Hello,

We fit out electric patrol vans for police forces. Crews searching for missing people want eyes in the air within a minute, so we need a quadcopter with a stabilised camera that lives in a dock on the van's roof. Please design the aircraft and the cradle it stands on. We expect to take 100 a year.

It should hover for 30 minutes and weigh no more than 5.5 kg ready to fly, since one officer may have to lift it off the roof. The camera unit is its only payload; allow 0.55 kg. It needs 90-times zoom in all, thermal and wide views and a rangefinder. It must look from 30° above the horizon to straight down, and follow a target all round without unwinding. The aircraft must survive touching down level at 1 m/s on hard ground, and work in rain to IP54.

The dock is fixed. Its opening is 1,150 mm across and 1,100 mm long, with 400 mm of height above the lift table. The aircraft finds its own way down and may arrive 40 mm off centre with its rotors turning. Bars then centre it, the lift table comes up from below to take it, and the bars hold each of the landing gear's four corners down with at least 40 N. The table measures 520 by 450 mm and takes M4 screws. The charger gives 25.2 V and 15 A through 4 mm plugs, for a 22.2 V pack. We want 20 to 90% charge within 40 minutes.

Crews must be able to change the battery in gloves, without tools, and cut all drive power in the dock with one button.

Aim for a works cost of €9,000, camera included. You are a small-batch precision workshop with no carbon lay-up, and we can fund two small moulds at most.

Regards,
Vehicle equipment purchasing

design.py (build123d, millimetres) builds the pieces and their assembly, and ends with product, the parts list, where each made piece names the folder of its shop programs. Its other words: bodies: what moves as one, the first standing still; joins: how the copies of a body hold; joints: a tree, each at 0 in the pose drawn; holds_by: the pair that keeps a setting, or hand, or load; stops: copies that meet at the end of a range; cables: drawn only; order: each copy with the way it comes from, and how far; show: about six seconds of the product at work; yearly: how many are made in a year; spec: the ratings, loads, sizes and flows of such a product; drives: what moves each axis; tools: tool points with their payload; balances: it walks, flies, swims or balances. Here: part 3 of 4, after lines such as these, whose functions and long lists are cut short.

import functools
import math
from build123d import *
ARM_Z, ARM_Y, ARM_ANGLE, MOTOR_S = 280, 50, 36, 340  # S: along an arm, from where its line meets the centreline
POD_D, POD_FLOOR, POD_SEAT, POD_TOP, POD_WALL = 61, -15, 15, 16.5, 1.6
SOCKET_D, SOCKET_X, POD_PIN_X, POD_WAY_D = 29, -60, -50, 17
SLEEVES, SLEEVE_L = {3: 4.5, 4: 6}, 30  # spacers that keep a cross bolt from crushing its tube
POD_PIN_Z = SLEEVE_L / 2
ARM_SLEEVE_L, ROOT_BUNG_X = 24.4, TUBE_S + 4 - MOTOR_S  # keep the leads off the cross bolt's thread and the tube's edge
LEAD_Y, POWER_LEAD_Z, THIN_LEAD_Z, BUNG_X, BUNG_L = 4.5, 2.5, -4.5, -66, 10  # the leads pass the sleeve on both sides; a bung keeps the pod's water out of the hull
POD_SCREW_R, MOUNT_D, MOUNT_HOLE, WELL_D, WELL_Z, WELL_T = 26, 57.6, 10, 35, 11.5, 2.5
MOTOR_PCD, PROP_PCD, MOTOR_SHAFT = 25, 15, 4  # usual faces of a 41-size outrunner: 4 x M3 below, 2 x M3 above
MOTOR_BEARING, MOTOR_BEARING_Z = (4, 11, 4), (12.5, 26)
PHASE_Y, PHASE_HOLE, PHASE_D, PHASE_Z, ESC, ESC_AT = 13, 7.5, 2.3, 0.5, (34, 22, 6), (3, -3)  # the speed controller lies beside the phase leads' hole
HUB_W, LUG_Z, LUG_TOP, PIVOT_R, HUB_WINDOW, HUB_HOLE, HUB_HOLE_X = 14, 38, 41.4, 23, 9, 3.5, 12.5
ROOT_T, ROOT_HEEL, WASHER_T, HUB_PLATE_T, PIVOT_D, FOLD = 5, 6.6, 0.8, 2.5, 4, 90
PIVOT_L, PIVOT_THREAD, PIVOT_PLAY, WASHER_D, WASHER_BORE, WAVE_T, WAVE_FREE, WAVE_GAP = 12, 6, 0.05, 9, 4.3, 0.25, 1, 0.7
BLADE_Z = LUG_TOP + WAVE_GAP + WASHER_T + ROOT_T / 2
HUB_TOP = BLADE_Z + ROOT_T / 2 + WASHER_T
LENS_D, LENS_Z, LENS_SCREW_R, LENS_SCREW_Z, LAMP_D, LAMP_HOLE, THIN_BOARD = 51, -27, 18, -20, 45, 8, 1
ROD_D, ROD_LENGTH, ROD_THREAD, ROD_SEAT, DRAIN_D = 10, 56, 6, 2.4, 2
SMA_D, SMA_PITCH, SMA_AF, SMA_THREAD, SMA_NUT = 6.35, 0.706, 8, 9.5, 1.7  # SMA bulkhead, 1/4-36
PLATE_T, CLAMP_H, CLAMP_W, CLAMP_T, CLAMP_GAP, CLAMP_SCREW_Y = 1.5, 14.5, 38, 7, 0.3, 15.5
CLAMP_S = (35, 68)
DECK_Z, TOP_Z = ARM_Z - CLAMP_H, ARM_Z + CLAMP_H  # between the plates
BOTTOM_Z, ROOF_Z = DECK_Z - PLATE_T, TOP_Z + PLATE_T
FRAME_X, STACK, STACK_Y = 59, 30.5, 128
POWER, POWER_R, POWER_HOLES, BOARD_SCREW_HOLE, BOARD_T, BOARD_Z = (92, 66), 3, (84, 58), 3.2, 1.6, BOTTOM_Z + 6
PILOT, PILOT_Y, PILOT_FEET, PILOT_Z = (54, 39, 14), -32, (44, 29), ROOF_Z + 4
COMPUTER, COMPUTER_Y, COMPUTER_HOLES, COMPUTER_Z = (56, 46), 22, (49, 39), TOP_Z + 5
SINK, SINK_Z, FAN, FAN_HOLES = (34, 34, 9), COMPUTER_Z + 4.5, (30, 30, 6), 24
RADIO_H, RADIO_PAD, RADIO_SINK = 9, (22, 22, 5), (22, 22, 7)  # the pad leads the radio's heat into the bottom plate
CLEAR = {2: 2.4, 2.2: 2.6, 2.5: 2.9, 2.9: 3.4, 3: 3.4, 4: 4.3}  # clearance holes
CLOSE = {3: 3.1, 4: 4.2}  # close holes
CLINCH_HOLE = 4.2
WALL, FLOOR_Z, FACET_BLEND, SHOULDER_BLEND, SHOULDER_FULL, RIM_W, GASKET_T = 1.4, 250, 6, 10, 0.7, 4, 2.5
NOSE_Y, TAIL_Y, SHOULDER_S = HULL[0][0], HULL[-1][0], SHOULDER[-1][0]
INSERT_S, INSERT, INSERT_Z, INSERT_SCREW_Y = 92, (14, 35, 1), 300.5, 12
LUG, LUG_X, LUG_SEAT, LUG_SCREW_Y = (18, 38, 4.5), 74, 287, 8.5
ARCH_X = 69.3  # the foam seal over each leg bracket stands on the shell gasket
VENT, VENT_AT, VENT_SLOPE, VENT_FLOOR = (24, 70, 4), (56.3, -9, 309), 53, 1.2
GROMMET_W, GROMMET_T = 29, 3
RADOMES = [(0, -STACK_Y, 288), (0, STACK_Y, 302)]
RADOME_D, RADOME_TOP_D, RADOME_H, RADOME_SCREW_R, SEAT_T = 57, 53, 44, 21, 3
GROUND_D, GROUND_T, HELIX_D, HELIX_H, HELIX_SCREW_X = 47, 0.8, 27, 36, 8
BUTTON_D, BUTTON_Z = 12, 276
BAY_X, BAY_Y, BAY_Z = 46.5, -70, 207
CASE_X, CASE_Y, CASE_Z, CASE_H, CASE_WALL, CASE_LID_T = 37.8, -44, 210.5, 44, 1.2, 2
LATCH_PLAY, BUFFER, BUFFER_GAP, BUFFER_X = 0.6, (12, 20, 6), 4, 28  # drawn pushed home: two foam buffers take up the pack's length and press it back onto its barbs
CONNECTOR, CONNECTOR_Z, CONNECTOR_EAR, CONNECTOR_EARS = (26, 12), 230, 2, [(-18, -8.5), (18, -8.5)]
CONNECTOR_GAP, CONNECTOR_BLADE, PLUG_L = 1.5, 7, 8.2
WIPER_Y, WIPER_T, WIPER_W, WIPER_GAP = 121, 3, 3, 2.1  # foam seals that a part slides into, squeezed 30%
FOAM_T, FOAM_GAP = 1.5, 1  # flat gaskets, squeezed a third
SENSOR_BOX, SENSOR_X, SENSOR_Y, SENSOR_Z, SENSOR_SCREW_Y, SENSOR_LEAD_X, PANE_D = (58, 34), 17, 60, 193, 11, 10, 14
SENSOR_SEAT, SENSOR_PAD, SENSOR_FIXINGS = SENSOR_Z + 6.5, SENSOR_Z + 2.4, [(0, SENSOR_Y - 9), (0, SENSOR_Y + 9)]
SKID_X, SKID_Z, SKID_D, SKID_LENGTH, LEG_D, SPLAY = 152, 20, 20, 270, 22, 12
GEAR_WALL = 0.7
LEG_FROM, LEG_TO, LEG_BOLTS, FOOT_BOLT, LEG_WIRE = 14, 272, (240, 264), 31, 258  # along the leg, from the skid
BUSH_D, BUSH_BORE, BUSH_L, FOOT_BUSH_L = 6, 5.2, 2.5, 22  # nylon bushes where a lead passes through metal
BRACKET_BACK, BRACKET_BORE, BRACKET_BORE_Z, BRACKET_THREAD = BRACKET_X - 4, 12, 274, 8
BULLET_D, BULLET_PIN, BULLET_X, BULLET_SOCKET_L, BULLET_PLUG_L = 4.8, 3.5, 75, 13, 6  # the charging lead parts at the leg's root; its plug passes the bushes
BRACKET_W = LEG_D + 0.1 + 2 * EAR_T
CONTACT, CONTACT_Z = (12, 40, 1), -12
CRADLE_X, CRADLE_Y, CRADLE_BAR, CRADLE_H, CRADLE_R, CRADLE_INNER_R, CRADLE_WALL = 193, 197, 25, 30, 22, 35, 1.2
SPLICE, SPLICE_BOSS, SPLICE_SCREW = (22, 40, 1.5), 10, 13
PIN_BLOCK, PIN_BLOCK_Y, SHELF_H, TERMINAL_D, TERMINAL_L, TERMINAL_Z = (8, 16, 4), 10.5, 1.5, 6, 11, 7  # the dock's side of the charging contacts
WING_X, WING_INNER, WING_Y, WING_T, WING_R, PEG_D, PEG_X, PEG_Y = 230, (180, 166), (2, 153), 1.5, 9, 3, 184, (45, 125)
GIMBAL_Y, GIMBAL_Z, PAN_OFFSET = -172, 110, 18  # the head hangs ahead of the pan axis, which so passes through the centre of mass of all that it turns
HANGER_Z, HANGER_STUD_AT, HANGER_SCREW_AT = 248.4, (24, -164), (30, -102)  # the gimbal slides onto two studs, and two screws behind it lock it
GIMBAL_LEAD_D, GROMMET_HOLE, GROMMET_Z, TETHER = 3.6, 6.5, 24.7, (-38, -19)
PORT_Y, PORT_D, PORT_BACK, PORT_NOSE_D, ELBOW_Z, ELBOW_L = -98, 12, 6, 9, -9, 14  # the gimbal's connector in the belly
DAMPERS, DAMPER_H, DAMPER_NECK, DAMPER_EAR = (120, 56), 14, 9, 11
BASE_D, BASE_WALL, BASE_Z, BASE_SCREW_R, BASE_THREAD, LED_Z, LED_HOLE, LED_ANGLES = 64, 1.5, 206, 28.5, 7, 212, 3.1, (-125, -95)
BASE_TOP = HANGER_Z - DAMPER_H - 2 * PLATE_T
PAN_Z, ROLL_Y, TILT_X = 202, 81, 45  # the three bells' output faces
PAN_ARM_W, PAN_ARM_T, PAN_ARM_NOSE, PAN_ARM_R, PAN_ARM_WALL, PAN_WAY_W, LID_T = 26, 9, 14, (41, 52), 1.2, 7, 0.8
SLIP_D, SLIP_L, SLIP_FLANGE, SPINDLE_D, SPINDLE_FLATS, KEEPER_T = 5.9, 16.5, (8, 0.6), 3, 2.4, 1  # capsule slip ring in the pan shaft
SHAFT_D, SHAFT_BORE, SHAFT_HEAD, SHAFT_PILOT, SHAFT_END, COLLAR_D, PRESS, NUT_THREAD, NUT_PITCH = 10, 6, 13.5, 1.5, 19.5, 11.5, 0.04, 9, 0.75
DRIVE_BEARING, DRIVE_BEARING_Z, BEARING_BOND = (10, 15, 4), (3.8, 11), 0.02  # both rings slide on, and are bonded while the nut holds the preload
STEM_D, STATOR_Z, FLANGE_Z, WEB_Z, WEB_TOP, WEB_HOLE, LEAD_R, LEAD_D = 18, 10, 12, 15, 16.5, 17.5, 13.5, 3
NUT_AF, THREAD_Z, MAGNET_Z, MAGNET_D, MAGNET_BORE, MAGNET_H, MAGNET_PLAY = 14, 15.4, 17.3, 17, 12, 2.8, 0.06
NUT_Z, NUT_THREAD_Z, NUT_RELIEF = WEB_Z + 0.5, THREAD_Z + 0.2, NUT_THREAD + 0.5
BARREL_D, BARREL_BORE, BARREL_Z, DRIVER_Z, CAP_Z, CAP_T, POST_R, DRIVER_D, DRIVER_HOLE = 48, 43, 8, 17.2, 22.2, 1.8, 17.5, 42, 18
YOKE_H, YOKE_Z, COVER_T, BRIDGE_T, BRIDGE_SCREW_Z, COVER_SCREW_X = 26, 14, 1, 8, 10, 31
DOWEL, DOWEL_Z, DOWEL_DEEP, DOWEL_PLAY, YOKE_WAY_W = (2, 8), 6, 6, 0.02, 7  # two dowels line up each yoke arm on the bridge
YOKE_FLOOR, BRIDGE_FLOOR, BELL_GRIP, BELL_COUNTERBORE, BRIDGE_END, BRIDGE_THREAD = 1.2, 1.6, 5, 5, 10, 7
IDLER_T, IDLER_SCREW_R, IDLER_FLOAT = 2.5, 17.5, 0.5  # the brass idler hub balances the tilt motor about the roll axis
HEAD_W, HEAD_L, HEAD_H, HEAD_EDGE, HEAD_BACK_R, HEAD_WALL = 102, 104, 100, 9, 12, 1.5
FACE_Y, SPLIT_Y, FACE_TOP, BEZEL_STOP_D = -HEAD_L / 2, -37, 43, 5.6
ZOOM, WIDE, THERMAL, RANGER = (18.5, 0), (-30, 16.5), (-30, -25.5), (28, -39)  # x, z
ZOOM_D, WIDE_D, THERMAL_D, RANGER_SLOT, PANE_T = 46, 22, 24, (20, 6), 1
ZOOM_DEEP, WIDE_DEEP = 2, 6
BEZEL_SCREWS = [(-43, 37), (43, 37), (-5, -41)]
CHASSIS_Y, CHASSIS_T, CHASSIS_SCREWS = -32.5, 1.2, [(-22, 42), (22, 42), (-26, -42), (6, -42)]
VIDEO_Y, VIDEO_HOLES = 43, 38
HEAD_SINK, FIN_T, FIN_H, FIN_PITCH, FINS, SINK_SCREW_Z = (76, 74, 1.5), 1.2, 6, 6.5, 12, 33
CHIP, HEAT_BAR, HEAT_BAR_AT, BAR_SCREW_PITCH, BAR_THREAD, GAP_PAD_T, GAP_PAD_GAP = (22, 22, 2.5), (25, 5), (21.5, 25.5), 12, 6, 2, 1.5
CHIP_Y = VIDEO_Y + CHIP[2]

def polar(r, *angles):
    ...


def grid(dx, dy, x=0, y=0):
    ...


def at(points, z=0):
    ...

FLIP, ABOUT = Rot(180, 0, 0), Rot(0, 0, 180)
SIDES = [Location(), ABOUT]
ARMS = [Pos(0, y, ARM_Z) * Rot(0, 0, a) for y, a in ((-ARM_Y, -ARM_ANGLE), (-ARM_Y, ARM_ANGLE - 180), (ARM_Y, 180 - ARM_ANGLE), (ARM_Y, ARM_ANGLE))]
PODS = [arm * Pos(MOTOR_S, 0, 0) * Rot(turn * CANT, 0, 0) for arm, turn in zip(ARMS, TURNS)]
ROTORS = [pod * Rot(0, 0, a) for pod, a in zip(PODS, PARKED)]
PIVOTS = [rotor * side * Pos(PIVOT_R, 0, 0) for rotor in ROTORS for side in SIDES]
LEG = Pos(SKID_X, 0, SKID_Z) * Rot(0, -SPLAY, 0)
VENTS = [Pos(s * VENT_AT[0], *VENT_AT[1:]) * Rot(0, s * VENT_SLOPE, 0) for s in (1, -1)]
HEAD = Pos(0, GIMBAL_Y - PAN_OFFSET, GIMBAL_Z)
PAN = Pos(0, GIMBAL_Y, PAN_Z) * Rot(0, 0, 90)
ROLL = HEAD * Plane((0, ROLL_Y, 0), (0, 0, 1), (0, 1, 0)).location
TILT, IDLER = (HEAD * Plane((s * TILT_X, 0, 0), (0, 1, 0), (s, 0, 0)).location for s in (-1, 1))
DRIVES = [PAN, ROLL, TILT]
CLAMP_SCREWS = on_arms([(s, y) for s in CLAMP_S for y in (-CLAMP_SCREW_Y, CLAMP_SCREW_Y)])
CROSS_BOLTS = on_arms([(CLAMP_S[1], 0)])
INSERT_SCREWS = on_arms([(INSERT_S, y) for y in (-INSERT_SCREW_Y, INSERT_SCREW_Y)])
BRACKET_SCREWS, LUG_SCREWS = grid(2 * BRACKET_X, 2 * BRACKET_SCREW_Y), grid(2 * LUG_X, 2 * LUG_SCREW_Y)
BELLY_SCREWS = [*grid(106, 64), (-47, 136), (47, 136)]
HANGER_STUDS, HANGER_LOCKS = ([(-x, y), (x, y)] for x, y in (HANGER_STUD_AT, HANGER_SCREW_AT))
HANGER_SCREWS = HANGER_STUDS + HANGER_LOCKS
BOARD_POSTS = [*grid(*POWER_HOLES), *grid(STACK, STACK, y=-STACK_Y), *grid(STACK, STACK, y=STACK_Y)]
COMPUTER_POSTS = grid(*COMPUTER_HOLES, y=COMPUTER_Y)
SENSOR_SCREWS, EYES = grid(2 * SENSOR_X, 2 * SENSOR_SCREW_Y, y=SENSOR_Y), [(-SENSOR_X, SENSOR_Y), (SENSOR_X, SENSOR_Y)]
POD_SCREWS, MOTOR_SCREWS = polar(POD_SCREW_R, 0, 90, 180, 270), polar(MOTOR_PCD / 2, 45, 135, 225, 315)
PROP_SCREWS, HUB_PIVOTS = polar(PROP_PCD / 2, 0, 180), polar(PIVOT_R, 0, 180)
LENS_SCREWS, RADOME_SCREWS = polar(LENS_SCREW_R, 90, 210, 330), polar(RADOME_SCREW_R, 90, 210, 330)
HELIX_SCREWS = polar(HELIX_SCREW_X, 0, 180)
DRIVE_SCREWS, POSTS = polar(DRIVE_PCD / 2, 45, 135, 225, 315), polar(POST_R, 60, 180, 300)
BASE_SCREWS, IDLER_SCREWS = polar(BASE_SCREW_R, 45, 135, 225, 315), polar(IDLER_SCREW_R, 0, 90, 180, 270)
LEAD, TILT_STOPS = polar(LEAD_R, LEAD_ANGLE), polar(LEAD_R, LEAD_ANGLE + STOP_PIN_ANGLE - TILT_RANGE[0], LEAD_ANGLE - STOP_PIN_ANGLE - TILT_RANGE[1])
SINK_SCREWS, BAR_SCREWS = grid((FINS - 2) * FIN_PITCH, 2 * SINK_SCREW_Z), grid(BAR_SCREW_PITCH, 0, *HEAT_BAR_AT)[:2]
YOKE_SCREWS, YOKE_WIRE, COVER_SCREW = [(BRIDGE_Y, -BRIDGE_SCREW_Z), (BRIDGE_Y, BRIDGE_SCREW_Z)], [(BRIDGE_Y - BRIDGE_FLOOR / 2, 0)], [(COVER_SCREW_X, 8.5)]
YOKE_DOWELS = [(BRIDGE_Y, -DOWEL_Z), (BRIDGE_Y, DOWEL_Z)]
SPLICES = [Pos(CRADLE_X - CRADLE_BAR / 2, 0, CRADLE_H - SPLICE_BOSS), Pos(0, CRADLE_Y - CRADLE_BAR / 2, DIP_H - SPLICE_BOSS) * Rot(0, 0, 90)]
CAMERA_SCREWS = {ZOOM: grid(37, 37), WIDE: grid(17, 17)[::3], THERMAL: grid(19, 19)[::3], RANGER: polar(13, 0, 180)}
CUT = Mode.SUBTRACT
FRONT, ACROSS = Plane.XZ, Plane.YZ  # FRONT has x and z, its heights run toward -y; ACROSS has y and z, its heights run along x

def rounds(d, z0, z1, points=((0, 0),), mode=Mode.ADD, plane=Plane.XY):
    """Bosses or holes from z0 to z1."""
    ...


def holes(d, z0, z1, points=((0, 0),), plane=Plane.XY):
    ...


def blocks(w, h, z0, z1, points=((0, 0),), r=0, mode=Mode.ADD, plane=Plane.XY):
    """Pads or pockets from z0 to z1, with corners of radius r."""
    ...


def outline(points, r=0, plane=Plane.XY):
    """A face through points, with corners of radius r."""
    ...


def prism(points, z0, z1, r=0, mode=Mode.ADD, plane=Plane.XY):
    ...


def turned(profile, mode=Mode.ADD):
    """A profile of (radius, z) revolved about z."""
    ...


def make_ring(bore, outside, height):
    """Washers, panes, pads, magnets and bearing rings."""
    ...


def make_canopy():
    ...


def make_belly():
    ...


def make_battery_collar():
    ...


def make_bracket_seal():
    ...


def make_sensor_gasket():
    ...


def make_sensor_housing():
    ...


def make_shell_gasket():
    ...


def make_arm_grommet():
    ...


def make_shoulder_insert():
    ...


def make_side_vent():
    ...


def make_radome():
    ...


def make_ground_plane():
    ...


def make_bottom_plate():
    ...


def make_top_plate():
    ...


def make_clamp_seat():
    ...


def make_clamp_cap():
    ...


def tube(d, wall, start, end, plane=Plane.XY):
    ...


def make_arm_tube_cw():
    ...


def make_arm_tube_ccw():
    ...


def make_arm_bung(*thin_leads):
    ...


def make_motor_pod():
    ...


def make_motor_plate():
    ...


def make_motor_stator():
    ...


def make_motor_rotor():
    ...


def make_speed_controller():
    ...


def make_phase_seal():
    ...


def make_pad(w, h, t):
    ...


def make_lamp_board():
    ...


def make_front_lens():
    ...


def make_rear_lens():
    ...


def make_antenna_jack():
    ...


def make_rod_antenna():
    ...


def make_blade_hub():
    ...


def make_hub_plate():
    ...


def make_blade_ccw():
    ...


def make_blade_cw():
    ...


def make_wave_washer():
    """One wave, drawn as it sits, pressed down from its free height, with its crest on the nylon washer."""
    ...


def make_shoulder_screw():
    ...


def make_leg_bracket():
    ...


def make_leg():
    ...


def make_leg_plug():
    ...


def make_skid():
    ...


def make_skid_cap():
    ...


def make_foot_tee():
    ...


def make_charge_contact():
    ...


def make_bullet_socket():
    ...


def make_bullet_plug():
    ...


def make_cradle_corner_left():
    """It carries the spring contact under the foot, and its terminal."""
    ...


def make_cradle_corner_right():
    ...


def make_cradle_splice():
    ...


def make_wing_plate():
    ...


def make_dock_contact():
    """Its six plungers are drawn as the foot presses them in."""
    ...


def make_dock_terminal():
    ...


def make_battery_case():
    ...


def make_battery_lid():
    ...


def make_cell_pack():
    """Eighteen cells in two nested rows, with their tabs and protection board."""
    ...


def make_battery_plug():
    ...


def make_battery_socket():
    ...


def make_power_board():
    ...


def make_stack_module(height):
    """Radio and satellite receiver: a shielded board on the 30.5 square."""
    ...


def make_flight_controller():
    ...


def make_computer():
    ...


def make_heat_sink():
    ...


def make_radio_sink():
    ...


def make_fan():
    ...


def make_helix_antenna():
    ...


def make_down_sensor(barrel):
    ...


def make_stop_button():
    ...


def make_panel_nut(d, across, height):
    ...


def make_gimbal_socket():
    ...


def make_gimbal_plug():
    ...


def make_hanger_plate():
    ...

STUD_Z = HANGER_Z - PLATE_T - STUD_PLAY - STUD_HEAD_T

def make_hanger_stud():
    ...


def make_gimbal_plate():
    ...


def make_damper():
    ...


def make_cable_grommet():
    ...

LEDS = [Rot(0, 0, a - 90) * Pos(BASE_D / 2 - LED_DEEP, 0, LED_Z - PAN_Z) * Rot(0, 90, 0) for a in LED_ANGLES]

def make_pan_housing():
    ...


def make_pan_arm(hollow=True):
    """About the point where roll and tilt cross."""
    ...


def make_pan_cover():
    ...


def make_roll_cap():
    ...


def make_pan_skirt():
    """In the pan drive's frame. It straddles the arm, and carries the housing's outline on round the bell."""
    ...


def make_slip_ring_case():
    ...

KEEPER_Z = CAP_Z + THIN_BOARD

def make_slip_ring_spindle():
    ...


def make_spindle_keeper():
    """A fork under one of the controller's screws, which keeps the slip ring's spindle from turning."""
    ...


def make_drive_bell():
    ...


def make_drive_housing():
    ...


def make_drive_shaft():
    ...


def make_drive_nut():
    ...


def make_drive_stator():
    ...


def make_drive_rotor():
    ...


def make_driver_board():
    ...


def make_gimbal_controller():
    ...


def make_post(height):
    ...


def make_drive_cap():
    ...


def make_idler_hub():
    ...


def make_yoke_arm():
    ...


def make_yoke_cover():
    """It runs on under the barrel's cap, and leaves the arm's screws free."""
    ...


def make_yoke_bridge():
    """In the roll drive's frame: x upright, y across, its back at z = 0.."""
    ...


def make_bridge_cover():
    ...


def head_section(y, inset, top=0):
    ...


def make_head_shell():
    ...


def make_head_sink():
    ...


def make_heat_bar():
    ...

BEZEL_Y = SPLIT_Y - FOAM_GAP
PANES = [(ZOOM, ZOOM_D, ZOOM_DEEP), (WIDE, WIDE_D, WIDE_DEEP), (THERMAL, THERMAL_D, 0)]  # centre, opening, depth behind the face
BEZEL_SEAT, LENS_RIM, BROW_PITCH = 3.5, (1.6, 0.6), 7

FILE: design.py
def make_head_bezel():
    face, back, wall = -FACE_Y, -BEZEL_Y, 2
    wide = [(-47, -10), (-13, -10), (-13, 36), (-36, 36), (-47, 26)]
    zoom = [(-10, -28), (46, -28), (46, 26), (36, 34), (6, 34), (3, 38), (-10, 38)]
    ranger = [(8, -46), (41, -46), (46, -41), (46, -32), (8, -32)]
    with BuildPart() as room:
        loft([head_section(BEZEL_Y, 3.5), head_section(FACE_Y + ZOOM_DEEP + wall, 3.5, HEAD_H / 2 - FACE_TOP - 2)])
        blocks(40, 52, face - WIDE_DEEP - wall, face, [(-31, 12)], mode=CUT, plane=FRONT)
        blocks(22, 26, face - BEZEL_SEAT - wall, face, BEZEL_SCREWS[:2], mode=CUT, plane=FRONT)
        holes(8, back, face, BEZEL_SCREWS, FRONT)
    with BuildPart() as bezel:
        loft([head_section(BEZEL_Y, 0), head_section(BEZEL_Y - 5, 0), head_section(FACE_Y, 2, HEAD_H / 2 - FACE_TOP - 2)], ruled=True)
        blocks(42, 3, back + 0.5, back + 6, [(0, HEAD_H / 2 - 0.5)], 1, plane=FRONT)
        add(room.part, mode=CUT)
        loft([outline([(x, z - 6 * (z < 0)) for x, z in wide], 2, FRONT.offset(face + 0.5)), outline([(x, z + 3 * (z < 0)) for x, z in wide], 2, FRONT.offset(face - WIDE_DEEP))], mode=CUT)
        for recess in (zoom, ranger):
            prism(recess, face - ZOOM_DEEP, face + 1, 1.5, CUT, FRONT)
        for s in (-1, 1):
            prism([(s * 34, 44), (s * 34, 52), (s * 54, 52), (s * 54, 26), (s * 49, 26), (s * 37, 37)], face - BEZEL_SEAT, face + 1, mode=CUT, plane=FRONT)
        holes(1.6, HEAD_H / 2 + 0.4, HEAD_H / 2 + 1, [(k * BROW_PITCH, BEZEL_Y - 3) for k in (-1, 0, 1)])  # dimples in the brow
        for centre, d, deep in PANES:
            with Locations(FRONT.offset(face - deep).location * Pos(*centre)):
                Cone(d / 2 + LENS_RIM[0], d / 2 + LENS_RIM[0] - LENS_RIM[1], LENS_RIM[1], align=(Align.CENTER, Align.CENTER, Align.MIN))
            holes(d, back, face + 1, [centre], FRONT)
            holes(d + 3.3, back, face - deep - 1, [centre], FRONT)
        blocks(*RANGER_SLOT, back, face, [RANGER], 1, CUT, FRONT)
        blocks(RANGER_SLOT[0] + 3.3, RANGER_SLOT[1] + 3.3, back, face - ZOOM_DEEP - 1, [RANGER], 1, CUT, FRONT)
        rounds(BEZEL_STOP_D, -SPLIT_Y, back, BEZEL_SCREWS, plane=FRONT)  # set the gasket's squeeze
        holes(CLEAR[2.5], -SPLIT_Y, face, BEZEL_SCREWS, FRONT)
        holes(5.2, face - BEZEL_SEAT, face + 1, BEZEL_SCREWS, FRONT)
    return bezel.part


def make_head_gasket():
    with BuildSketch() as opening:
        RectangleRounded(HEAD_W - 7, HEAD_H - 7, HEAD_EDGE - 3.5)
        with Locations(*[(x + math.copysign(4, x), z + 4) if z > 0 else (x, z - 4) for x, z in BEZEL_SCREWS]):
            RectangleRounded(18, 18, 5, mode=CUT)
    with BuildPart() as gasket:
        blocks(HEAD_W - 0.6, HEAD_H - 0.6, 0, FOAM_T, r=HEAD_EDGE)
        extrude(opening.sketch, FOAM_T, mode=CUT)
        holes(BEZEL_STOP_D + 0.2, 0, FOAM_T, BEZEL_SCREWS)
    return gasket.part


CAMERAS = {ZOOM: ((44, 44, 68), 42, 13), WIDE: ((22, 22, 19), 14, 8), THERMAL: ((24, 24, 24), 20, 14), RANGER: ((31, 11, 24), 0, 12)}  # body, barrel, its length


def make_camera_chassis():
    with BuildPart() as chassis:
        prism([(-43, -45.5), (-11, -45.5), (-11, -35), (1, -35), (1, -45.5), (45, -45.5), (45, 31), (36, 31), (36, 45.5), (-36, 45.5), (-36, 31), (-45, 31), (-45, -43)], 0, CHASSIS_T, 1)
        holes(CLEAR[2.2], 0, CHASSIS_T, CHASSIS_SCREWS)
        holes(CLEAR[2], 0, CHASSIS_T, BAR_SCREWS)
        for (x, z), (_, barrel, _) in CAMERAS.items():
            holes(barrel + 0.4, 0, CHASSIS_T, [(x, z)]) if barrel else blocks(*RANGER_SLOT, 0, CHASSIS_T, [(x, z)], 1, CUT)
            holes(CLEAR[2], 0, CHASSIS_T, [(x + u, z + v) for u, v in CAMERA_SCREWS[x, z]])
        blocks(28, 12, 0, CHASSIS_T, [(-2, 34)], 4, CUT)
    return chassis.part


def make_camera(centre):
    (w, h, length), barrel, reach = CAMERAS[centre]
    with BuildPart() as camera:
        blocks(w, h, -length, 0, r=1)
        if barrel:
            rounds(barrel, 0, reach)
            turned([(0, reach), (barrel / 2 - 1.5, reach), (barrel / 2 - 3, reach - 2), (0, reach - 1)], CUT)
        else:
            blocks(RANGER_SLOT[0] - 0.6, RANGER_SLOT[1] - 0.6, 0, reach, r=1)
        holes(2, -5, 0, CAMERA_SCREWS[centre])
    return camera.part


def make_video_board():
    with BuildPart() as board:
        blocks(VIDEO_HOLES + 6, VIDEO_HOLES + 6, 0, BOARD_T, r=2)
        blocks(CHIP[0], CHIP[1], -CHIP[2], 0)
        holes(CLEAR[2.2], 0, BOARD_T, grid(VIDEO_HOLES, VIDEO_HOLES))
    return board.part


def make_led():
    with BuildPart() as led:
        blocks(3, 0.5, -4, 0)
        rounds(3.8, 0, 1)
        rounds(3, 1, 5.16)
        fillet(led.edges().sort_by(Axis.Z)[-1], 1.4)
    return led.part


# Standard fasteners

HEADS = {"ISO4762": {2.5: (4.5, 2.5), 3: (5.5, 3), 4: (7, 4)}, "ISO7380": {2.5: (4.7, 1.4), 3: (5.7, 1.65)}, "ISO7045": {2: (4, 1.6)}, "TAPPING": {2.2: (4.2, 1.83), 2.9: (5.5, 2.41)}}
NUTS = {"ISO10511 M3": (5.5, 2.4, 4), "ISO10511 M4": (7, 3.2, 5)}


def hex_socket(across, z, depth):
    with BuildSketch(Plane.XY.offset(z)) as sketch:
        RegularPolygon(across / 2, 6, major_radius=False)
    extrude(sketch.sketch, -depth, mode=CUT)


@functools.cache
def make_standard(name):
    kind, size = name.split()
    d, length = (*(float(n) for n in size.lstrip("M").split("x")), 0)[:2]
    with BuildPart() as part:
        if kind in HEADS:
            head, high = HEADS[kind][d]
            crown = 0.3 if kind == "ISO4762" else 0.6 * high
            tip = 0.4 * d if kind == "TAPPING" else 0.12 * d
            turned([(0, -length), (d / 2 - tip, -length), (d / 2, (2 if kind == "TAPPING" else 1) * tip - length), (d / 2, 0), (head / 2, 0), (head / 2, high - crown), (head / 2 - crown, high), (0, high)])
            hex_socket(0.65 * d, high, 0.55 * high)
        elif kind == "ISO10642":
            turned([(0, -length), (d / 2, -length), (d / 2, -0.62 * d), (1.12 * d, 0), (0, 0)])
            hex_socket(0.65 * d, 0, 0.45 * d)
        elif name in NUTS:
            across, flats, high = NUTS[name]
            with BuildSketch():
                RegularPolygon(across / 2, 6, major_radius=False)
            extrude(amount=flats)
            rounds(across - 0.4, 0, high)
            holes(d, 0, high)
        elif kind == "CLINCH":
            turned([(d / 2, -0.9), (CLINCH_HOLE / 2, -0.9), (CLINCH_HOLE / 2, 0), (3.15, 0), (3.15, 1.5), (d / 2, 1.5)])
        elif kind == "STANDOFF":
            tube(CLINCH_HOLE, (CLINCH_HOLE - d) / 2, 0, length)
        elif kind == "INSERT":
            tube(d + 1, 0.5, -length, 0)
        elif kind == "ISO2338":
            rounds(d, 0, length)
            chamfer(part.edges().filter_by(GeomType.CIRCLE), 0.1 * d)
        elif kind == "NYLON":
            tube(WASHER_D, (WASHER_D - WASHER_BORE) / 2, 0, WASHER_T)
        elif kind == "ORING":
            Torus((d + length) / 2, length / 2)
    return part.part


# Where the copies stand

CLAMPS = [arm * Pos(s, 0, 0) * ACROSS.location for arm in ARMS for s in CLAMP_S]
SEATS = [Pos(*centre) for centre in RADOMES]
LEGS = [side * LEG for side in SIDES]
FEET = [side * Pos(SKID_X, 0, SKID_Z) for side in SIDES]
WINGS = [side * place for side in SIDES for place in (Pos(0, 0, CRADLE_H), Pos(0, 0, CRADLE_H + WING_T) * FLIP)]
TERMINALS = [side * Pos(CRADLE_X, PIN_BLOCK_Y, TERMINAL_Z) * ACROSS.location for side in SIDES]
BULLETS = [side * Pos(BULLET_X, 0, BRACKET_BORE_Z) * ACROSS.location for side in SIDES]
STRAPS = [side * splice * Pos(0, 0, -SPLICE[2]) for splice in SPLICES for side in SIDES]
PORT = Pos(0, PORT_Y, FLOOR_Z) * Rot(0, 0, 90)
LEG_PINS, FOOT_PINS = ([leg * plane.location for leg in LEGS] for plane in (FRONT, ACROSS))
LENS_FRAME = HEAD * FRONT.location
CHASSIS = LENS_FRAME * Pos(0, 0, -CHASSIS_Y)
VIDEO = LENS_FRAME * Pos(0, 0, -VIDEO_Y)
SOCKET = Pos(0, CASE_Y - CONNECTOR_GAP, CONNECTOR_Z)
FAN_Z = SINK_Z + SINK[2]


def each(frames, points=((0, 0),), z=0, turn=Location()):
    return [frame * place * turn for frame in frames for place in at(points, z)]


def pane(centre, deep):
    return LENS_FRAME * Pos(*centre, -FACE_Y - deep - 1 - PANE_T)


STANDARD = {
    "Seat screw": "ISO7380 M3x6", "Clamp screw": "ISO7380 M3x25", "Cross bolt": "ISO7380 M3x35", "Bottom nut": "CLINCH M3", "Top nut": "CLINCH M3",
    "Bracket screw": "ISO7380 M3x8", "Board standoff": "STANDOFF M3x6", "Board screw": "ISO7380 M3x6", "Computer standoff": "STANDOFF M2.5x5",
    "Computer screw": "ISO7380 M2.5x5", "Fan screw": "ISO7380 M2.5x10", "Belly insert": "INSERT M3x5", "Belly screw": "ISO7380 M3x6", "Hanger screw": "ISO7380 M3x22",
    "Shoulder bolt": "ISO7380 M3x10", "Lug screw": "ISO7380 M3x10", "Radome seal": "ORING 50x2", "Radome screw": "TAPPING 2.2x9.5", "Helix screw": "ISO7380 M2.5x5",
    "Sensor screw": "TAPPING 2.2x6.5", "Housing screw": "TAPPING 2.9x9.5", "Socket screw": "TAPPING 2.2x6.5", "Pod bolt": "ISO7380 M3x35", "Pod nut": "ISO10511 M3", "Pod insert": "INSERT M2.5x4",
    "Pod screw": "ISO7380 M2.5x5", "Motor screw": "ISO10642 M3x6", "Lens screw": "TAPPING 2.2x9.5", "Hub screw": "ISO10642 M3x20", "Blade washer": "NYLON M4",
    "Blade nut": "ISO10511 M3", "Pan screw": "ISO10642 M2.5x12", "Roll cap screw": "ISO7045 M2x4", "Yoke dowel": "ISO2338 2x8",
    "Hub stop pin": "ISO2338 3x8", "Housing stop pin": "ISO2338 3x10", "Sink screw": "TAPPING 2.2x6.5", "Bar screw": "ISO7045 M2x5",
    "Leg bolt": "ISO4762 M4x35", "Leg nut": "ISO10511 M4", "Foot bolt": "ISO7380 M3x35", "Foot nut": "ISO10511 M3",
    "Splice screw": "TAPPING 2.9x9.5", "Base screw": "ISO7380 M2.5x6", "Bell screw": "ISO4762 M2.5x8",
    "Tilt screw": "ISO7380 M2.5x5", "Controller screw": "ISO7045 M2x4", "Cap screw": "ISO10642 M2x4", "Yoke screw": "ISO7380 M2.5x12", "Cover screw": "ISO7045 M2x5",
    "Idler screw": "TAPPING 2.2x6.5", "Bezel insert": "INSERT M2.5x4", "Bezel screw": "ISO4762 M2.5x16", "Chassis screw": "TAPPING 2.2x6.5",
    "Camera screw": "ISO7045 M2x5", "Video screw": "TAPPING 2.2x6.5"}


def copies(part, places):
    return [place * part for place in places]


def standard(name, places):
    return copies(make_standard(STANDARD[name]), places)


if __name__ == "__main__":
    assembly = Compound(children=[
        Location() * make_canopy(),  # Canopy-1
        Location() * make_belly(),  # Belly-1

        Location() * make_shell_gasket(),  # Shell gasket-1
        *copies(make_bracket_seal(), [side * Pos(ARCH_X - WIPER_T / 2, 0, DECK_Z) * ACROSS.location for side in SIDES]),  # Bracket seal
        *copies(make_arm_grommet(), [arm * ACROSS.offset(SHOULDER_S - GROMMET_T + 0.6).location for arm in ARMS]),  # Arm grommet
        *copies(make_shoulder_insert(), each(ARMS, [(INSERT_S, 0)], INSERT_Z - ARM_Z)),  # Shoulder insert
        *standard("Shoulder bolt", at(INSERT_SCREWS, INSERT_Z + INSERT[2])),  # Shoulder bolt
        *standard("Lug screw", at(LUG_SCREWS, LUG_SEAT + LUG[2])),  # Lug screw
        *copies(make_side_vent(), VENTS),  # Side vent
        *copies(make_pad(VENT[0] - 4.8, VENT[1] - 7.4, 0.5), each(VENTS, z=-VENT[2] - 0.5)),  # Vent mesh
        *copies(make_radome(), SEATS),  # Radome
        *copies(make_ground_plane(), each(SEATS, z=-GROUND_T)),  # Ground plane
        *copies(make_helix_antenna(), SEATS),  # Satellite antenna
        *standard("Helix screw", each(SEATS, HELIX_SCREWS, -GROUND_T, FLIP)),  # Helix screw
        *standard("Radome seal", each(SEATS, z=-0.75)),  # Radome seal
        *standard("Radome screw", each(SEATS, RADOME_SCREWS, -SEAT_T, FLIP)),  # Radome screw
        Pos(0, TAIL_Y, BUTTON_Z) * Rot(-90, 0, 0) * make_stop_button(),  # Stop button-1
        Pos(0, TAIL_Y - WALL, BUTTON_Z) * Rot(90, 0, 0) * make_panel_nut(BUTTON_D, 14, 2),  # Button nut-1

        Pos(0, 0, BOTTOM_Z) * make_bottom_plate(),  # Bottom plate-1
        Pos(0, 0, TOP_Z) * make_top_plate(),  # Top plate-1
        *copies(make_clamp_seat(), each(CLAMPS, turn=ABOUT)),  # Clamp seat
        *copies(make_clamp_cap(), CLAMPS),  # Clamp cap
        *standard("Seat screw", each([Location()], CLAMP_SCREWS, BOTTOM_Z, FLIP)),  # Seat screw
        *standard("Clamp screw", at(CLAMP_SCREWS, ROOF_Z)),  # Clamp screw
        *standard("Cross bolt", at(CROSS_BOLTS, ROOF_Z)),  # Cross bolt
        *standard("Bottom nut", [*each([Location()], CROSS_BOLTS, BOTTOM_Z, FLIP), *at(HANGER_SCREWS, DECK_Z)]),  # Bottom nut
        *standard("Top nut", each([Location()], INSERT_SCREWS, TOP_Z, FLIP)),  # Top nut
        *standard("Bracket screw", [*each([Location()], BRACKET_SCREWS, BOTTOM_Z, FLIP), *at(BRACKET_SCREWS, ROOF_Z)]),  # Bracket screw
        *standard("Belly insert", at(BELLY_SCREWS, BOTTOM_Z)),  # Belly insert
        *standard("Belly screw", at(BELLY_SCREWS, DECK_Z)),  # Belly screw

        *standard("Board standoff", at(BOARD_POSTS, BOTTOM_Z)),  # Board standoff
        Pos(0, 0, BOARD_Z) * make_power_board(),  # Power board-1
        Pos(0, -STACK_Y, BOARD_Z) * make_stack_module(5),  # Satellite receiver-1
        Pos(0, STACK_Y, BOARD_Z) * make_stack_module(RADIO_H),  # Radio-1
        Pos(0, STACK_Y, DECK_Z) * make_pad(*RADIO_PAD),  # Radio pad-1
        Pos(0, STACK_Y, BOARD_Z + RADIO_H) * make_radio_sink(),  # Radio sink-1
        *standard("Board screw", at(BOARD_POSTS, BOARD_Z + BOARD_T)),  # Board screw
        *copies(make_ring(0, 8, PILOT_Z - ROOF_Z), at(grid(*PILOT_FEET, y=PILOT_Y), ROOF_Z)),  # Silicone mount
        Pos(0, PILOT_Y, PILOT_Z) * make_flight_controller(),  # Flight controller-1
        *standard("Computer standoff", at(COMPUTER_POSTS, TOP_Z)),  # Computer standoff
        Pos(0, COMPUTER_Y, COMPUTER_Z) * make_computer(),  # Video computer-1
        *standard("Computer screw", at(COMPUTER_POSTS, COMPUTER_Z + BOARD_T)),  # Computer screw
        Pos(0, COMPUTER_Y, SINK_Z) * make_heat_sink(),  # Heat sink-1
        Pos(0, COMPUTER_Y, FAN_Z) * make_fan(),  # Fan-1
        *standard("Fan screw", at(grid(FAN_HOLES, FAN_HOLES, y=COMPUTER_Y)[::3], FAN_Z + FAN[2])),  # Fan screw
        Location() * make_sensor_housing(),  # Sensor housing-1
        Pos(0, SENSOR_Y, BAY_Z - FOAM_T) * make_sensor_gasket(),  # Sensor gasket-1
        *standard("Housing screw", each([Location()], SENSOR_FIXINGS, SENSOR_Z, FLIP)),  # Housing screw
        *copies(make_ring(0, PANE_D, PANE_T), at(EYES, SENSOR_Z + WALL)),  # Belly window
        Pos(*EYES[0], SENSOR_SEAT) * make_down_sensor(10),  # Landing camera-1
        Pos(*EYES[1], SENSOR_SEAT) * make_down_sensor(8),  # Height sensor-1
        *standard("Sensor screw", at(SENSOR_SCREWS, SENSOR_SEAT + BOARD_T)),  # Sensor screw

        Location() * make_battery_case(),  # Battery case-1
        Location() * make_battery_lid(),  # Battery lid-1
        Location() * make_cell_pack(),  # Cell pack-1
        Pos(0, CASE_Y, CONNECTOR_Z) * make_battery_plug(),  # Battery plug-1
        *copies(make_pad(*BUFFER), [Pos(x, CASE_Y - BUFFER_GAP + BUFFER[2], CONNECTOR_Z) * FRONT.location for x in (-BUFFER_X, BUFFER_X)]),  # Battery buffer
        SOCKET * make_battery_socket(),  # Battery socket-1
        *standard("Socket screw", each([SOCKET], CONNECTOR_EARS, CONNECTOR_EAR - CONNECTOR[1] / 2)),  # Socket screw
        Pos(0, WIPER_Y + WIPER_T, CASE_Z + CASE_H / 2) * FRONT.location * make_battery_collar(),  # Battery collar-1

        *copies(make_arm_tube_cw(), ARMS[::2]),  # Arm tube CW
        *copies(make_arm_tube_ccw(), ARMS[1::2]),  # Arm tube CCW
        *copies(make_arm_bung(LEAD_Y), [pod * Pos(x, 0, 0) * side for x in (BUNG_X, ROOT_BUNG_X) for pod, side in zip(PODS, SIDES)]),  # Front arm bung
        *copies(make_arm_bung(-LEAD_Y, LEAD_Y), [pod * Pos(x, 0, 0) for x in (BUNG_X, ROOT_BUNG_X) for pod in PODS[2:]]),  # Rear arm bung
        *copies(make_ring(CLOSE[3], SLEEVES[3], ARM_SLEEVE_L), at(CROSS_BOLTS, ARM_Z - ARM_SLEEVE_L / 2)),  # Arm sleeve
        *copies(make_motor_pod(), PODS),  # Motor pod
        *copies(make_ring(CLOSE[3], SLEEVES[3], SLEEVE_L), each(PODS, [(POD_PIN_X, 0)], -POD_PIN_Z)),  # Pod sleeve
        *standard("Pod bolt", each(PODS, [(POD_PIN_X, 0)], POD_PIN_Z)),  # Pod bolt
        *standard("Pod nut", each(PODS, [(POD_PIN_X, 0)], -POD_PIN_Z, FLIP)),  # Pod nut
        *standard("Pod insert", each(PODS, POD_SCREWS, POD_SEAT)),  # Pod insert
        *copies(make_motor_plate(), PODS),  # Motor plate
        *standard("Pod screw", each(PODS, POD_SCREWS, POD_TOP)),  # Pod screw
        *copies(make_motor_stator(), PODS),  # Motor stator
        *copies(make_motor_rotor(), ROTORS),  # Motor rotor
        *copies(make_ring(7.1, *MOTOR_BEARING[1:]), [pod * Pos(0, 0, z) for pod in PODS for z in MOTOR_BEARING_Z]),  # Motor bearing outer ring
        *copies(make_ring(MOTOR_SHAFT, 7, MOTOR_BEARING[2]), [pod * Pos(0, 0, z) for pod in PODS for z in MOTOR_BEARING_Z]),  # Motor bearing inner ring
        *copies(make_ring(3.2, 6.8, 0.6), each(PODS, z=MOTOR_BEARING_Z[0] - 0.6)),  # Motor circlip
        *standard("Motor screw", each(PODS, MOTOR_SCREWS, WELL_Z - WELL_T, FLIP)),  # Motor screw
        *copies(make_phase_seal(), each(PODS, [(0, PHASE_Y)], WELL_Z - WELL_T)),  # Phase seal
        *copies(make_pad(20, 18, 1), each(PODS, [(0, -1)], WELL_Z - WELL_T - 1)),  # Thermal pad
        *copies(make_speed_controller(), each(PODS, z=WELL_Z - WELL_T - 1)),  # Speed controller
        *copies(make_lamp_board(), each(PODS, z=POD_FLOOR, turn=FLIP)),  # Lamp board
        PODS[0] * make_front_lens(),  # Red lens-1
        PODS[1] * make_front_lens(),  # Blue lens-1
        *copies(make_rear_lens(), PODS[2:]),  # Rear lens
        *standard("Lens screw", each(PODS, LENS_SCREWS, LENS_SCREW_Z, FLIP)),  # Lens screw
        *copies(make_antenna_jack(), each(PODS[2:], z=LENS_Z + ROD_SEAT)),  # Antenna jack
        *copies(make_panel_nut(SMA_D, SMA_AF, SMA_NUT), each(PODS[2:], z=LENS_Z - SMA_NUT)),  # Jack nut
        *copies(make_rod_antenna(), each(PODS[2:], z=LENS_Z - SMA_NUT)),  # Rod antenna
        *copies(make_blade_hub(), ROTORS),  # Blade hub
        *standard("Hub screw", each(ROTORS, PROP_SCREWS, HUB_TOP + HUB_PLATE_T)),  # Hub screw
        *copies(make_wave_washer(), each(PIVOTS, z=LUG_TOP)),  # Wave washer
        *standard("Blade washer", [*each(PIVOTS, z=LUG_TOP + WAVE_GAP), *each(PIVOTS, z=HUB_TOP - WASHER_T)]),  # Blade washer
        *copies(make_blade_cw(), each(PIVOTS[0:2] + PIVOTS[4:6], z=BLADE_Z)),  # Blade CW
        *copies(make_blade_ccw(), each(PIVOTS[2:4] + PIVOTS[6:8], z=BLADE_Z)),  # Blade CCW
        *copies(make_hub_plate(), each(ROTORS, z=HUB_TOP)),  # Hub plate
        *copies(make_shoulder_screw(), each(PIVOTS, z=HUB_TOP + HUB_PLATE_T)),  # Blade screw
        *standard("Blade nut", each(PIVOTS, z=LUG_Z, turn=FLIP)),  # Blade nut

        *copies(make_leg_bracket(), SIDES),  # Leg bracket
        *copies(make_ring(BULLET_D - 0.4, BRACKET_BORE + 1.2, 6), each(BULLETS, z=-8)),  # Lead seal
        *copies(make_bullet_socket(), BULLETS),  # Charge socket
        *copies(make_bullet_plug(), BULLETS),  # Charge plug
        *copies(make_leg(), LEGS),  # Leg
        *copies(make_leg_plug(), each(LEGS, z=LEG_TO)),  # Leg plug
        *copies(make_ring(BUSH_BORE, BUSH_D + 0.08, BUSH_L), each(FOOT_PINS, [(0, LEG_WIRE)], -(LEG_D + BUSH_L - GEAR_WALL) / 2)),  # Leg bush
        *copies(make_ring(CLOSE[4], SLEEVES[4], LEG_D), each(LEG_PINS, [(0, z) for z in LEG_BOLTS], -LEG_D / 2)),  # Leg sleeve
        *standard("Leg bolt", each(LEG_PINS, [(0, z) for z in LEG_BOLTS], BRACKET_W / 2)),  # Leg bolt
        *standard("Leg nut", each(LEG_PINS, [(0, z) for z in LEG_BOLTS], -BRACKET_W / 2, FLIP)),  # Leg nut
        *copies(make_foot_tee(), FEET),  # Foot tee
        *copies(make_ring(CLOSE[3], SLEEVES[3], SLEEVE_L), each(FOOT_PINS, [(0, FOOT_BOLT)], -SLEEVE_L / 2)),  # Foot sleeve
        *standard("Foot bolt", each(FOOT_PINS, [(0, FOOT_BOLT)], SLEEVE_L / 2)),  # Foot bolt
        *standard("Foot nut", each(FOOT_PINS, [(0, FOOT_BOLT)], -SLEEVE_L / 2, FLIP)),  # Foot nut
        *copies(make_skid(), FEET),  # Skid
        *copies(make_skid_cap(), each([foot * end * FRONT.location for foot in FEET for end in SIDES], z=SKID_LENGTH / 2)),  # Skid cap
        *copies(make_ring(BUSH_BORE, BUSH_D + 0.08, FOOT_BUSH_L), each(FEET, z=CONTACT_Z + CONTACT[2])),  # Foot bush
        *copies(make_charge_contact(), each(FEET, z=CONTACT_Z)),  # Charge contact

        *copies(make_cradle_corner_left(), SIDES),  # Cradle corner A
        *copies(make_cradle_corner_right(), SIDES),  # Cradle corner B
        *copies(make_cradle_splice(), STRAPS),  # Cradle splice
        *standard("Splice screw", each(STRAPS, polar(SPLICE_SCREW, 90, 270), turn=FLIP)),  # Splice screw
        *copies(make_wing_plate(), WINGS),  # Wing plate
        *copies(make_dock_contact(), each(SIDES, [(SKID_X, PIN_BLOCK_Y)], SHELF_H)),  # Dock contact
        *copies(make_dock_terminal(), TERMINALS),  # Dock terminal
        *copies(make_panel_nut(TERMINAL_D, 8, 2), each(TERMINALS, z=-CRADLE_WALL - 2)),  # Terminal nut

        PORT * make_gimbal_socket(),  # Gimbal socket-1
        PORT * Pos(0, 0, WALL) * make_panel_nut(PORT_D, 14, 2),  # Socket nut-1
        PORT * make_gimbal_plug(),  # Gimbal plug-1
        PAN * Pos(BASE_D / 2, 0, GROMMET_Z) * ACROSS.location * make_cable_grommet(),  # Cable grommet-1
        Pos(0, GIMBAL_Y, HANGER_Z - PLATE_T) * make_hanger_plate(),  # Hanger plate-1
        *copies(make_hanger_stud(), at(HANGER_STUDS, STUD_Z)),  # Hanger stud
        *standard("Hanger screw", [*each([Location()], HANGER_STUDS, STUD_Z, FLIP), *each([Location()], HANGER_LOCKS, HANGER_Z - PLATE_T, FLIP)]),  # Hanger screw
        *copies(make_damper(), at(grid(*DAMPERS, y=GIMBAL_Y), BASE_TOP + PLATE_T + DAMPER_H / 2)),  # Damper
        Pos(0, GIMBAL_Y, BASE_TOP) * make_gimbal_plate(),  # Gimbal plate-1
        PAN * make_pan_housing(),  # Pan housing-1
        *standard("Base screw", each([PAN], BASE_SCREWS, BASE_TOP + PLATE_T - PAN_Z)),  # Base screw
        *copies(make_led(), [PAN * led for led in LEDS]),  # Status lamp
        PAN * Pos(0, 0, CAP_Z) * make_gimbal_controller(),  # Gimbal controller-1
        *standard("Controller screw", [*each([PAN], POSTS[::2], KEEPER_Z), *each([PAN], POSTS[1:2], KEEPER_Z + KEEPER_T)]),  # Controller screw
        PAN * make_slip_ring_case(),  # Slip ring case-1
        PAN * make_slip_ring_spindle(),  # Slip ring spindle-1
        PAN * Pos(0, 0, KEEPER_Z) * make_spindle_keeper(),  # Spindle keeper-1
        *copies(make_drive_housing(), [*DRIVES, IDLER]),  # Drive housing
        *copies(make_drive_stator(), DRIVES),  # Drive stator
        *copies(make_drive_rotor(), DRIVES),  # Drive rotor
        *copies(make_drive_bell(), DRIVES),  # Drive bell
        *copies(make_drive_shaft(), DRIVES),  # Drive shaft
        *copies(make_ring(12.1, *DRIVE_BEARING[1:]), [drive * Pos(0, 0, z) for drive in [*DRIVES, IDLER] for z in DRIVE_BEARING_Z][:-1]),  # Drive bearing outer ring
        *copies(make_ring(SHAFT_D, 12, DRIVE_BEARING[2]), [drive * Pos(0, 0, z) for drive in [*DRIVES, IDLER] for z in DRIVE_BEARING_Z][:-1]),  # Drive bearing inner ring
        *copies(make_drive_nut(), DRIVES),  # Drive nut
        *copies(make_ring(MAGNET_BORE, MAGNET_D, MAGNET_H), each(DRIVES, z=MAGNET_Z)),  # Encoder magnet
        *copies(make_driver_board(), each(DRIVES, z=DRIVER_Z)),  # Driver board
        *copies(make_post(CAP_Z - DRIVER_Z - THIN_BOARD), each(DRIVES, POSTS, DRIVER_Z + THIN_BOARD)),  # Drive post
        *copies(make_post(CAP_Z - DRIVER_Z), each([IDLER], POSTS, DRIVER_Z)),  # Idler post
        *copies(make_drive_cap(), [TILT, IDLER]),  # Drive cap
        *standard("Cap screw", each([TILT, IDLER], POSTS, CAP_Z + CAP_T)),  # Cap screw
        ROLL * Pos(0, 0, CAP_Z) * make_roll_cap(),  # Roll cap-1
        *standard("Roll cap screw", each([ROLL], POSTS, CAP_Z + COVER_T)),  # Roll cap screw
        *standard("Pan screw", each([PAN], DRIVE_SCREWS, -PAN_ARM_T, FLIP)),  # Pan screw
        *standard("Bell screw", each([ROLL], DRIVE_SCREWS, -BELL_GRIP, FLIP)),  # Bell screw
        HEAD * make_pan_arm(),  # Pan arm-1
        HEAD * ACROSS.offset(PAN_ARM_W / 2).location * make_pan_cover(),  # Pan cover-1
        PAN * make_pan_skirt(),  # Pan skirt-1
        ROLL * make_yoke_bridge(),  # Yoke bridge-1
        ROLL * Pos(0, 0, -BRIDGE_T - LID_T) * make_bridge_cover(),  # Bridge cover-1
        *standard("Yoke dowel", each([TILT, IDLER], YOKE_DOWELS, YOKE_Z - DOWEL[1] / 2)),  # Yoke dowel
        *copies(make_yoke_arm(), [TILT, IDLER]),  # Yoke arm
        TILT * Pos(*YOKE_WIRE[0], YOKE_Z) * make_ring(BUSH_BORE, BUSH_D + 0.08, BUSH_L),  # Cable bush-1
        *copies(make_yoke_cover(), each([TILT, IDLER], z=CAP_Z - COVER_T)),  # Yoke cover
        *standard("Yoke screw", each([TILT, IDLER], YOKE_SCREWS, CAP_Z - COVER_T)),  # Yoke screw
        *standard("Cover screw", each([TILT, IDLER], COVER_SCREW, CAP_Z)),  # Cover screw

        HEAD * make_head_shell(),  # Head shell-1
        *standard("Tilt screw", each([TILT], DRIVE_SCREWS, -2, FLIP)),  # Tilt screw
        IDLER * make_idler_hub(),  # Idler hub-1
        *standard("Idler screw", each([IDLER], IDLER_SCREWS, IDLER_T)),  # Idler screw
        *standard("Hub stop pin", each([IDLER], TILT_STOPS)),  # Hub stop pin
        *standard("Housing stop pin", each([IDLER], LEAD, WEB_Z, FLIP)),  # Housing stop pin
        HEAD * make_head_sink(),  # Head sink-1
        *standard("Sink screw", each([LENS_FRAME], SINK_SCREWS, -HEAD_L / 2 - HEAD_SINK[2], FLIP)),  # Sink screw
        LENS_FRAME * Pos(0, 0, -CHIP_Y - GAP_PAD_GAP) * make_pad(CHIP[0], CHIP[1], GAP_PAD_T),  # Chip pad-1
        LENS_FRAME * Pos(*HEAT_BAR_AT, -CHIP_Y - GAP_PAD_GAP) * make_pad(*HEAT_BAR, GAP_PAD_T),  # Bar pad-1
        HEAD * Pos(HEAT_BAR_AT[0], 14, CAMERAS[ZOOM][0][1] / 2) * make_pad(HEAT_BAR[0], 36, 1.2),  # Zoom pad-1
        HEAD * make_heat_bar(),  # Heat bar-1
        *standard("Bar screw", each([CHASSIS], BAR_SCREWS, CHASSIS_T)),  # Bar screw
        VIDEO * make_video_board(),  # Video board-1
        *standard("Video screw", each([VIDEO], grid(VIDEO_HOLES, VIDEO_HOLES)[::3], BOARD_T)),  # Video screw
        CHASSIS * make_camera_chassis(),  # Camera chassis-1
        *standard("Chassis screw", each([CHASSIS], CHASSIS_SCREWS, CHASSIS_T)),  # Chassis screw
        CHASSIS * Pos(*ZOOM) * make_camera(ZOOM),  # Zoom camera-1
        CHASSIS * Pos(*WIDE) * make_camera(WIDE),  # Wide camera-1
        CHASSIS * Pos(*THERMAL) * make_camera(THERMAL),  # Thermal camera-1
        CHASSIS * Pos(*RANGER) * make_camera(RANGER),  # Rangefinder-1
        *standard("Camera screw", [CHASSIS * Pos(*centre) * place for centre, points in CAMERA_SCREWS.items() for place in at(points, CHASSIS_T)]),  # Camera screw
        LENS_FRAME * Pos(0, 0, -SPLIT_Y) * make_head_gasket(),  # Head gasket-1
        HEAD * make_head_bezel(),  # Head bezel-1
        pane(ZOOM, ZOOM_DEEP) * make_ring(0, ZOOM_D + 3, PANE_T),  # Zoom window-1
        pane(WIDE, WIDE_DEEP) * make_ring(0, WIDE_D + 3, PANE_T),  # Wide window-1
        pane(THERMAL, 0) * make_ring(0, THERMAL_D + 3, PANE_T),  # Thermal window-1
        pane(RANGER, ZOOM_DEEP) * make_pad(RANGER_SLOT[0] + 3, RANGER_SLOT[1] + 3, PANE_T),  # Rangefinder window-1
        *standard("Bezel insert", each([LENS_FRAME], BEZEL_SCREWS, -SPLIT_Y)),  # Bezel insert
        *standard("Bezel screw", each([LENS_FRAME], BEZEL_SCREWS, -FACE_Y - BEZEL_SEAT)),  # Bezel screw
    ])


def ids(name, *numbers):
    """Copies of a piece: one, or those from the first number to the second."""
    return [f"{name}-{n}" for n in range(numbers[0], numbers[-1] + 1)]


def nth(name, k, count=1):
    """The copies that belong to the k-th arm, side or drive."""
    return ids(name, k * count + 1, (k + 1) * count)


def point(frame, *local):
    return [round(v, 3) for v in (frame * Pos(*local)).position]


def way(frame, *local):
    return [round(v, 6) for v in (frame * Pos(*local)).position - frame.position]


def put(names, source, travel=60, frame=Location()):
    return {"put": names, "from": way(frame, *source), "travel": travel}


def group(name, first, *steps):
    return {"group": name, "steps": [{"put": [first]}, *steps]}


def made(material, finish, folder=None):
    return {"material": material, "finish": finish, **({"folder": folder} if folder else {})}


def bought(name, finish, grams, material="steel", **more):
    return {"bought": name, "finish": finish, "grams": grams, "material": material, **more}


def tapped(d, pitch, points, z0, z1, male=False):
    return [{"male": male, "d": d, "pitch": pitch, "from": [x, y, z0], "to": [x, y, z1]} for x, y in points]


ABOVE, BELOW, OUT, IN, AHEAD, BEHIND = (0, 0, 1), (0, 0, -1), (1, 0, 0), (-1, 0, 0), (0, -1, 0), (0, 1, 0)
ALU, SHEET, STRONG = "aluminium 6061-T6", "aluminium 5052-H32", "aluminium 7075-T6"
BLACK, DARK, SILVER, PCB = "#17181c plastic", "#1d1f26 anodised", "#c3c8d6 anodised", "#14502e plastic"
OUTRUNNER, FRAMELESS = "brushless outrunner motor 4108, 340 rpm/V, 24 V 500 W", "frameless gimbal motor 3505, 12 V 1.3 A, 0.11 N m/A"
ARM_NAMES = ["front left", "front right", "rear right", "rear left"]
TUBES = ["Arm tube CW-1", "Arm tube CCW-1", "Arm tube CW-2", "Arm tube CCW-2"]
BLADES = [*ids("Blade CW", 1, 2), *ids("Blade CCW", 1, 2), *ids("Blade CW", 3, 4), *ids("Blade CCW", 3, 4)]
LENSES = ["Red lens-1", "Blue lens-1", "Rear lens-1", "Rear lens-2"]
WINDOWS = ["Zoom window-1", "Wide window-1", "Thermal window-1", "Rangefinder window-1"]
BUNGS, ROOT_BUNGS = ([*nth("Front arm bung", end, 2), *nth("Rear arm bung", end, 2)] for end in (0, 1))
SLIP_RING = ["Slip ring case-1", "Slip ring spindle-1"]
CORNERS = ["Cradle corner B-1", "Cradle corner A-1", "Cradle corner B-2", "Cradle corner A-2"]
WING_SEATS = ["Cradle corner A-1", "Cradle corner B-1", "Cradle corner A-2", "Cradle corner B-2"]
CAMERA_COPIES = ["Zoom camera-1", "Wide camera-1", "Thermal camera-1", "Rangefinder-1"]

MADE = {
    "Canopy": made("PA12", "#eef0f6 paint"), "Belly": made("PA12", BLACK), "Shell gasket": made("foam", "black rubber"), "Arm grommet": made("rubber EPDM", "black rubber"),
    "Bracket seal": made("foam", "black rubber"), "Shoulder insert": made(SHEET, "#b4bad6 anodised"), "Side vent": made("PA12", "#6f7688 paint"), "Radome": made("PA12", "#101116 paint"), "Ground plane": made(SHEET, "aluminium"),
    "Bottom plate": made(STRONG, DARK), "Top plate": made(STRONG, DARK), "Clamp seat": made(ALU, DARK), "Clamp cap": made(ALU, DARK), "Power board": made("FR4", PCB),
    "Battery case": made("PA12", "#2b2d33 plastic"), "Battery lid": made("PA12", "#2b2d33 plastic"), "Battery collar": made("foam", "black rubber"),
    "Sensor housing": made("PA12", BLACK), "Sensor gasket": made("foam", "black rubber"),
    "Motor pod": made("PA12", "#22242f plastic"), "Motor plate": made(ALU, DARK), "Lamp board": made("FR4", "white plastic"),
    "Red lens": made("PA12", "#ff8f9a plastic", "front_lens"), "Blue lens": made("PA12", "#8fd0ff plastic", "front_lens"), "Rear lens": made("PA12", "#dfe4f2 plastic"),
    "Blade hub": made(STRONG, DARK), "Hub plate": made(ALU, DARK),
    "Blade CW": made("PA6-GF30", "#1b1d26 plastic"), "Blade CCW": made("PA6-GF30", "#1b1d26 plastic"),
    "Leg bracket": made(ALU, "#3a3d47 anodised"), "Leg": made(ALU, "#14151a anodised"), "Skid": made(ALU, "#14151a anodised"), "Foot tee": made("PA12", BLACK),
    "Charge contact": made("brass C260", "gold"), "Cradle corner A": made("PA12", "#8b91a6 paint"), "Cradle corner B": made("PA12", "#8b91a6 paint"),
    "Cradle splice": made(SHEET, "aluminium"), "Wing plate": made("ASA", "#c9d1e4 plastic"), "Hanger plate": made(ALU, DARK), "Gimbal plate": made(ALU, DARK),
    "Pan housing": made(ALU, DARK), "Pan arm": made(ALU, DARK), "Drive housing": made(ALU, "aluminium"), "Drive bell": made(ALU, "aluminium"),
    "Drive shaft": made("stainless steel 303", "stainless steel"), "Drive nut": made("brass C360", "brass"), "Driver board": made("FR4", PCB), "Drive cap": made(ALU, SILVER),
    "Yoke bridge": made(ALU, SILVER), "Yoke arm": made(ALU, SILVER), "Yoke cover": made(SHEET, SILVER), "Idler hub": made("brass C360", "nickel"),
    "Hanger stud": made(ALU, DARK), "Pan cover": made(SHEET, DARK), "Pan skirt": made("PA12", BLACK), "Roll cap": made(SHEET, DARK), "Spindle keeper": made("ASA", "#c9d1e4 plastic"),
    "Bridge cover": made(SHEET, SILVER), "Head sink": made(ALU, SILVER), "Heat bar": made(ALU, "aluminium"),
    "Head shell": made("PA12", "#d3d7e4 paint"), "Head bezel": made("PA12", "#b3b9cd paint"), "Head gasket": made("foam", "grey rubber"), "Camera chassis": made(SHEET, DARK)}
for name, piece in MADE.items():
    piece.setdefault("folder", name.lower().replace(" ", "_"))
MADE["Drive shaft"]["threads"] = tapped(NUT_THREAD, NUT_PITCH, [(0, 0)], SHAFT_END, THREAD_Z, True)
MADE["Drive nut"]["threads"] = tapped(NUT_THREAD, NUT_PITCH, [(0, 0)], NUT_THREAD_Z, SHAFT_END)

BOUGHT = {
    **{name: bought("roll-wrapped carbon fibre tube 25 x 23 x 280, 150 GPa, cut and drilled by its maker", "#14151a plastic", 34, "carbon fibre") for name in ("Arm tube CW", "Arm tube CCW")},
    "Satellite antenna": bought("helical GNSS antenna L1/L2, active, 3.3 V", "#30333a plastic", 16, "plastic", threads=tapped(2.5, 0.45, HELIX_SCREWS, 0, 5)),
    "Stop button": bought("sealed latching push button 12 mm, 24 V 2 A", "#c0281e plastic", 6, threads=tapped(BUTTON_D, 0.75, [(0, 0)], 0, -12, True)),
    **{name: bought("panel nut M12 x 0.75", "nickel", 1, "brass", threads=tapped(d, 0.75, [(0, 0)], 0, 2)) for name, d in (("Button nut", BUTTON_D), ("Socket nut", PORT_D))},
    "Gimbal socket": bought("sealed push-pull panel socket, 12 poles of 3 A, with its O-ring", BLACK, 3, "plastic", threads=tapped(PORT_D, 0.75, [(0, 0)], 0, PORT_BACK, True)),
    "Gimbal plug": bought("sealed push-pull elbow plug, 12 poles of 3 A", BLACK, 3, "plastic"),
    "Satellite receiver": bought("dual-antenna RTK receiver board, 5 V 1 W", PCB, 12, "FR4"),
    "Radio": bought("2.4 GHz 2 x 2 data and video radio board, 12 V 5 W", PCB, 22, "FR4"),
    "Silicone mount": bought("self-adhesive silicone gel mount 8 x 4", "#5b8fd0 rubber", 0.2, "silicone"),
    "Flight controller": bought("flight controller with two inertial units, barometer and compass, 5 V 2.5 W", "#2a2c33 plastic", 39, "plastic"),
    "Video computer": bought("computer module on its carrier, 12 V 8 W", PCB, 28, "FR4"),
    "Heat sink": bought("heat sink 34 x 34 x 9 with thermal tape", "aluminium", 10, "aluminium", threads=tapped(2.5, 0.45, grid(FAN_HOLES, FAN_HOLES)[::3], SINK[2], 2)),
    "Fan": bought("fan 3006, 5 V 0.6 W", BLACK, 5, "plastic"),
    "Belly window": bought("glass window 14 x 1", "clear", 0.4, "glass"),
    "Landing camera": bought("global-shutter camera module, 5 V 0.5 W", PCB, 4, "FR4"),
    "Height sensor": bought("time-of-flight height sensor module, 5 V 0.4 W", PCB, 3, "FR4"),
    "Cell pack": bought("lithium-ion pack 6S3P 21700, 22.2 V 12 Ah, with protection board, 100 A switch, fuse, thermistor and a separate 20 A charging port that blocks reverse current", "#3f78b8 plastic", 1230),
    "Battery plug": bought("blade battery connector, 2 x 80 A and 2 x 20 A with signal pins, pack side", BLACK, 6, "plastic"),
    "Battery socket": bought("blade battery connector, 2 x 80 A and 2 x 20 A with signal pins, aircraft side", BLACK, 8, "plastic"),
